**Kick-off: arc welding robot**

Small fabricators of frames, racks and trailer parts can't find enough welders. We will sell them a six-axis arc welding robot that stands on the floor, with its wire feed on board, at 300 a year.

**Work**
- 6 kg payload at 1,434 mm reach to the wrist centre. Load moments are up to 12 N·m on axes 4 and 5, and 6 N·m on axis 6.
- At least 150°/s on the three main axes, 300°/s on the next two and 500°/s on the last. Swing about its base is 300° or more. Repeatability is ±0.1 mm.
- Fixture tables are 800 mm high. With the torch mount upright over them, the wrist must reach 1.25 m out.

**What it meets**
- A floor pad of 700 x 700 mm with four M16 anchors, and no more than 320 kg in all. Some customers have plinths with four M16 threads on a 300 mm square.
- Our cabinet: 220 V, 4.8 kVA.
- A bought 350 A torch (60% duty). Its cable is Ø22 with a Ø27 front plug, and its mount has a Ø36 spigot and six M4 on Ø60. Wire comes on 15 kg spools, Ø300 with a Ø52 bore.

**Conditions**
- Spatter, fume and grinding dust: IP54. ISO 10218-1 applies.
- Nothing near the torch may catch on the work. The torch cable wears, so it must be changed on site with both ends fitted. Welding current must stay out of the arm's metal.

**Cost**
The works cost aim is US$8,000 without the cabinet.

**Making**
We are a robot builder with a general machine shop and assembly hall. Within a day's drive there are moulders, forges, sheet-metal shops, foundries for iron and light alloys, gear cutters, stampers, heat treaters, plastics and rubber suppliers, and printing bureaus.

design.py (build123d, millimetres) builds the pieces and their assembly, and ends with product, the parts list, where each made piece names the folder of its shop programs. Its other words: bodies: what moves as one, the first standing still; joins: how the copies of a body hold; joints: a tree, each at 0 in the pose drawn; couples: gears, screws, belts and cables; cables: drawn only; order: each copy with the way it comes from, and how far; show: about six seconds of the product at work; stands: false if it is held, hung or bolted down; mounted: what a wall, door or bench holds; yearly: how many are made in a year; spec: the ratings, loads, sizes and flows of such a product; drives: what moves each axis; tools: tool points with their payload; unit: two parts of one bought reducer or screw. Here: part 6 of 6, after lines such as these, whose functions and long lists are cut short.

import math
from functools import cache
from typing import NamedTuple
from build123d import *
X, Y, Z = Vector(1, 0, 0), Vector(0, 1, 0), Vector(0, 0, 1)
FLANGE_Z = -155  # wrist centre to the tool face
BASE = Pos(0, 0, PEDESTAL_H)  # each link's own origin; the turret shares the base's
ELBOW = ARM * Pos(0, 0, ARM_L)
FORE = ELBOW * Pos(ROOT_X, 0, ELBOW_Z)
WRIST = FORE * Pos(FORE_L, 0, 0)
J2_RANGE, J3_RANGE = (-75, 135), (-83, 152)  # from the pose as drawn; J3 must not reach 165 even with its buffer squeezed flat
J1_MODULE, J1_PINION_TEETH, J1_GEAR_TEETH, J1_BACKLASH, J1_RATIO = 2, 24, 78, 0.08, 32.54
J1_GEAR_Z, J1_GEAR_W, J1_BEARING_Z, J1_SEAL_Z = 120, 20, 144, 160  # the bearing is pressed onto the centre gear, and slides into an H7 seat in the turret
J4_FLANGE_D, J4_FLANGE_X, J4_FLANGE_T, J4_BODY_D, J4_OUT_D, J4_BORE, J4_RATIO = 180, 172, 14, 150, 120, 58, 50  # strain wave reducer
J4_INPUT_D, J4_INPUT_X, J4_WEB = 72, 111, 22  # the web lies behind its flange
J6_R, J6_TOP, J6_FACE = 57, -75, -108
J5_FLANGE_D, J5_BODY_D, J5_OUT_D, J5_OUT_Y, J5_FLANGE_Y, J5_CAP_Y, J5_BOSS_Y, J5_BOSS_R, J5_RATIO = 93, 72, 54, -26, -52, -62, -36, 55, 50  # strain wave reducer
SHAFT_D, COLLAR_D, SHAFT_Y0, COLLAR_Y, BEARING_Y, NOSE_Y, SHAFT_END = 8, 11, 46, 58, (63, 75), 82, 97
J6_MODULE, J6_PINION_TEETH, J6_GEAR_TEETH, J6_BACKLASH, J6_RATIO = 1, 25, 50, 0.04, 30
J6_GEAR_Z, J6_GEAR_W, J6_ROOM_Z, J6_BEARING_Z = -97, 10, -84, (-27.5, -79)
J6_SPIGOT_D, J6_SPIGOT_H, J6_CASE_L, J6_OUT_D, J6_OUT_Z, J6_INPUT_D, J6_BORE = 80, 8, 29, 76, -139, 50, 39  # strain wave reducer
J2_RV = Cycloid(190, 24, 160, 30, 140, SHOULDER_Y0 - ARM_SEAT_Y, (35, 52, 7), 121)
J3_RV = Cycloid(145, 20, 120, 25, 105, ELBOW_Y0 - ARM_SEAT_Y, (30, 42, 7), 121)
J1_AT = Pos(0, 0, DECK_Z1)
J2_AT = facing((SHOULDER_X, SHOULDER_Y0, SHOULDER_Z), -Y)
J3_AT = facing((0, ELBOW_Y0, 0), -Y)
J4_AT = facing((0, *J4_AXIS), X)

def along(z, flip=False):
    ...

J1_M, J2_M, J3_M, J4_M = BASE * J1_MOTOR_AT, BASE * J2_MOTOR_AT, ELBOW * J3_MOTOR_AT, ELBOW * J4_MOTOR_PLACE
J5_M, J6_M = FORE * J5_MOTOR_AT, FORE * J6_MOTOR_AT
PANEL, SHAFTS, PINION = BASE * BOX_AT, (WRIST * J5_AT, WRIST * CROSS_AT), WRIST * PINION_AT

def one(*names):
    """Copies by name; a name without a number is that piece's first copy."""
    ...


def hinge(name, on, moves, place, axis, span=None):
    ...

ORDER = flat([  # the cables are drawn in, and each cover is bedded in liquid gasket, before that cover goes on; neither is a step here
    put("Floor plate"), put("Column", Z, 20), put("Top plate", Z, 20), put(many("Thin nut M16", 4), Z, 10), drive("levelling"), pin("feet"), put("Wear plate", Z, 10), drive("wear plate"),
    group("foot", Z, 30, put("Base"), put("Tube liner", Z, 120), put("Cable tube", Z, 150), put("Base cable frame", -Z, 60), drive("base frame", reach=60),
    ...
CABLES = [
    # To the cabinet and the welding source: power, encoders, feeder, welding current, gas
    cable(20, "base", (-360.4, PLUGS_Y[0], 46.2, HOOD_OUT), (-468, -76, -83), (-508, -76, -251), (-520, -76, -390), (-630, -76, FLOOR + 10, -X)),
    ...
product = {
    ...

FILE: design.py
    "joints": [  # ranges count from the pose as drawn, in which J5 stands 90 degrees down; J1 to J3 have buffers just beyond them, and J4 and J6 turn as far as the torch cable may twist
        hinge("J1", "base", "turret", BASE * J1_AT, Z, [-165, 165]),
        hinge("J2", "turret", "lower arm", BASE * J2_AT, Y, list(J2_RANGE)),
        hinge("J3", "lower arm", "elbow", ELBOW * J3_AT, -Y, list(J3_RANGE)),
        hinge("J4", "elbow", "forearm", FORE, X, [-150, 150]),
        hinge("J5", "forearm", "wrist", WRIST, -Y, [-40, 220]),
        hinge("J6", "wrist", "flange", WRIST * along(J6_OUT_Z), Z, [-220, 220]),
        hinge("J1 centre gear", "turret", "J1 centre gear", BASE * along(J1_BEARING_Z), Z),
        hinge("J1 rotor", "turret", "J1 rotor", J1_M, Z),
        hinge("J2 rotor", "turret", "J2 rotor", J2_M, Y),
        hinge("J3 rotor", "elbow", "J3 rotor", J3_M, -Y),
        hinge("J4 input", "elbow", "J4 input", ELBOW * J4_AT * along(J4_INPUT_X), X),
        hinge("J4 rotor", "elbow", "J4 rotor", J4_M, X),
        hinge("J5 input", "forearm", "J5 input", SHAFTS[0] * along(BEARING_Y[0]), -Y),
        hinge("J5 rotor", "forearm", "J5 rotor", J5_M, -Y),
        hinge("J6 input", "wrist", "J6 input", WRIST * along(J6_FACE), Z),
        hinge("J6 pinion", "wrist", "J6 pinion", PINION * along(-J6_BEARING_Z[0]), Z),
        hinge("J6 cross shaft", "wrist", "J6 cross shaft", SHAFTS[1] * along(BEARING_Y[0]), Y),
        hinge("J6 rotor", "forearm", "J6 rotor", J6_M, Y),
    ],
    "couples": [
        {"follows": "J1 centre gear", "drive": "J1", "ratio": -J1_RATIO, "between": one("J1 centre gear", "J1 carrier"), "unit": True},
        {"follows": "J1 rotor", "drive": "J1 centre gear", "ratio": -J1_GEAR_TEETH / J1_PINION_TEETH, "between": one("J1 pinion", "J1 centre gear")},
        {"follows": "J2 rotor", "drive": "J2", "ratio": J2_RV.ratio, "between": one("J2 input gear", "J2 output"), "unit": True},
        {"follows": "J3 rotor", "drive": "J3", "ratio": -J3_RV.ratio, "between": one("J3 input gear", "J3 output"), "unit": True},
        {"follows": "J4 input", "drive": "J4", "ratio": -J4_RATIO, "between": one("J4 wave generator", "J4 output"), "unit": True},
        {"follows": "J4 rotor", "drive": "J4 input", "between": one("J4 motor pulley", "J4 pulley"), "belt": "J4 belt-1"},
        {"follows": "J5 input", "drive": "J5", "ratio": -J5_RATIO, "between": one("J5 wave generator", "J5 flexspline"), "unit": True},
        {"follows": "J5 rotor", "drive": "J5 input", "between": one("Wrist motor pulley", "J5 pulley"), "belt": "J5 belt-1"},
        {"follows": "J6 input", "drive": "J6", "ratio": -J6_RATIO, "between": one("J6 wave generator", "J6 output"), "unit": True},
        {"follows": "J6 pinion", "drive": "J6 input", "ratio": -J6_GEAR_TEETH / J6_PINION_TEETH, "between": one("Pinion shaft", "J6 gear")},
        {"follows": "J6 cross shaft", "drive": "J6 pinion", "ratio": 1, "between": one("Mitre gear-1", "Mitre gear-2")},
        {"follows": "J6 rotor", "drive": "J6 cross shaft", "between": one("Wrist motor pulley-2", "J6 pulley"), "belt": "J6 belt-1"},  # it also turns once for each turn of J5
    ],
    "drives": [  # the lesser of motor x ratio x 0.75 (J6, with its two more stages: 0.63; J4: after 1.5 N m of drag at its input) and the reducer's own rating
        {"joint": "J1", "by": one("J1 motor", "J1 rotor"), "rated": 375, "peak": 1130, "speed": 170, "brake": True},
        {"joint": "J2", "by": one("J2 motor", "J2 rotor"), "rated": 575, "peak": 1500, "speed": 170, "brake": True},
        {"joint": "J3", "by": one("J3 motor", "J3 rotor"), "rated": 215, "peak": 610, "speed": 185, "brake": True},
        {"joint": "J4", "by": one("J4 motor", "J4 rotor"), "rated": 76, "peak": 228, "speed": 330, "brake": True},
        {"joint": "J5", "by": one("Wrist motor-1", "Wrist rotor-1"), "rated": 28, "peak": 73, "speed": 360, "brake": True},
        {"joint": "J6", "by": one("Wrist motor-2", "Wrist rotor-2"), "rated": 18, "peak": 50, "speed": 600, "brake": True, "with": "J5"},
    ],
    "tools": [{"on": "Tool flange-1", "at": tuple((WRIST * along(FLANGE_Z)).position), "payload_kg": 6}],
    "cables": CABLES,
    "order": ORDER,
    "show": [
        {"move": {"J1": -50, "J2": 30, "J3": -8, "J4": 25, "J5": 45, "J6": 60}, "seconds": 1.3},
        {"move": {"J1": -40, "J2": 42, "J3": 2, "J4": 20, "J5": 50, "J6": 90}, "seconds": 0.7},
        {"move": {"J1": 40, "J2": 42, "J3": 2, "J4": -20, "J5": 50, "J6": -90}, "seconds": 2.2, "steady": True},
        {"move": {"J1": 50, "J2": 20, "J3": 20, "J4": -70, "J5": 135, "J6": -200}, "seconds": 1},
        {"move": {"J1": 0, "J2": 0, "J3": 0, "J4": 0, "J5": 0, "J6": 0}, "seconds": 1.3},
    ],
    "stands": False,
    "mounted": ["Floor plate-1"],  # on four M16 anchors, inside a fence
    "spec": {"grams": 275000, "volts": 220, "watts": 4800, "ip": 54},  # estimate: an arm of 155 kg, a pedestal of 105, welding gear of 15
}
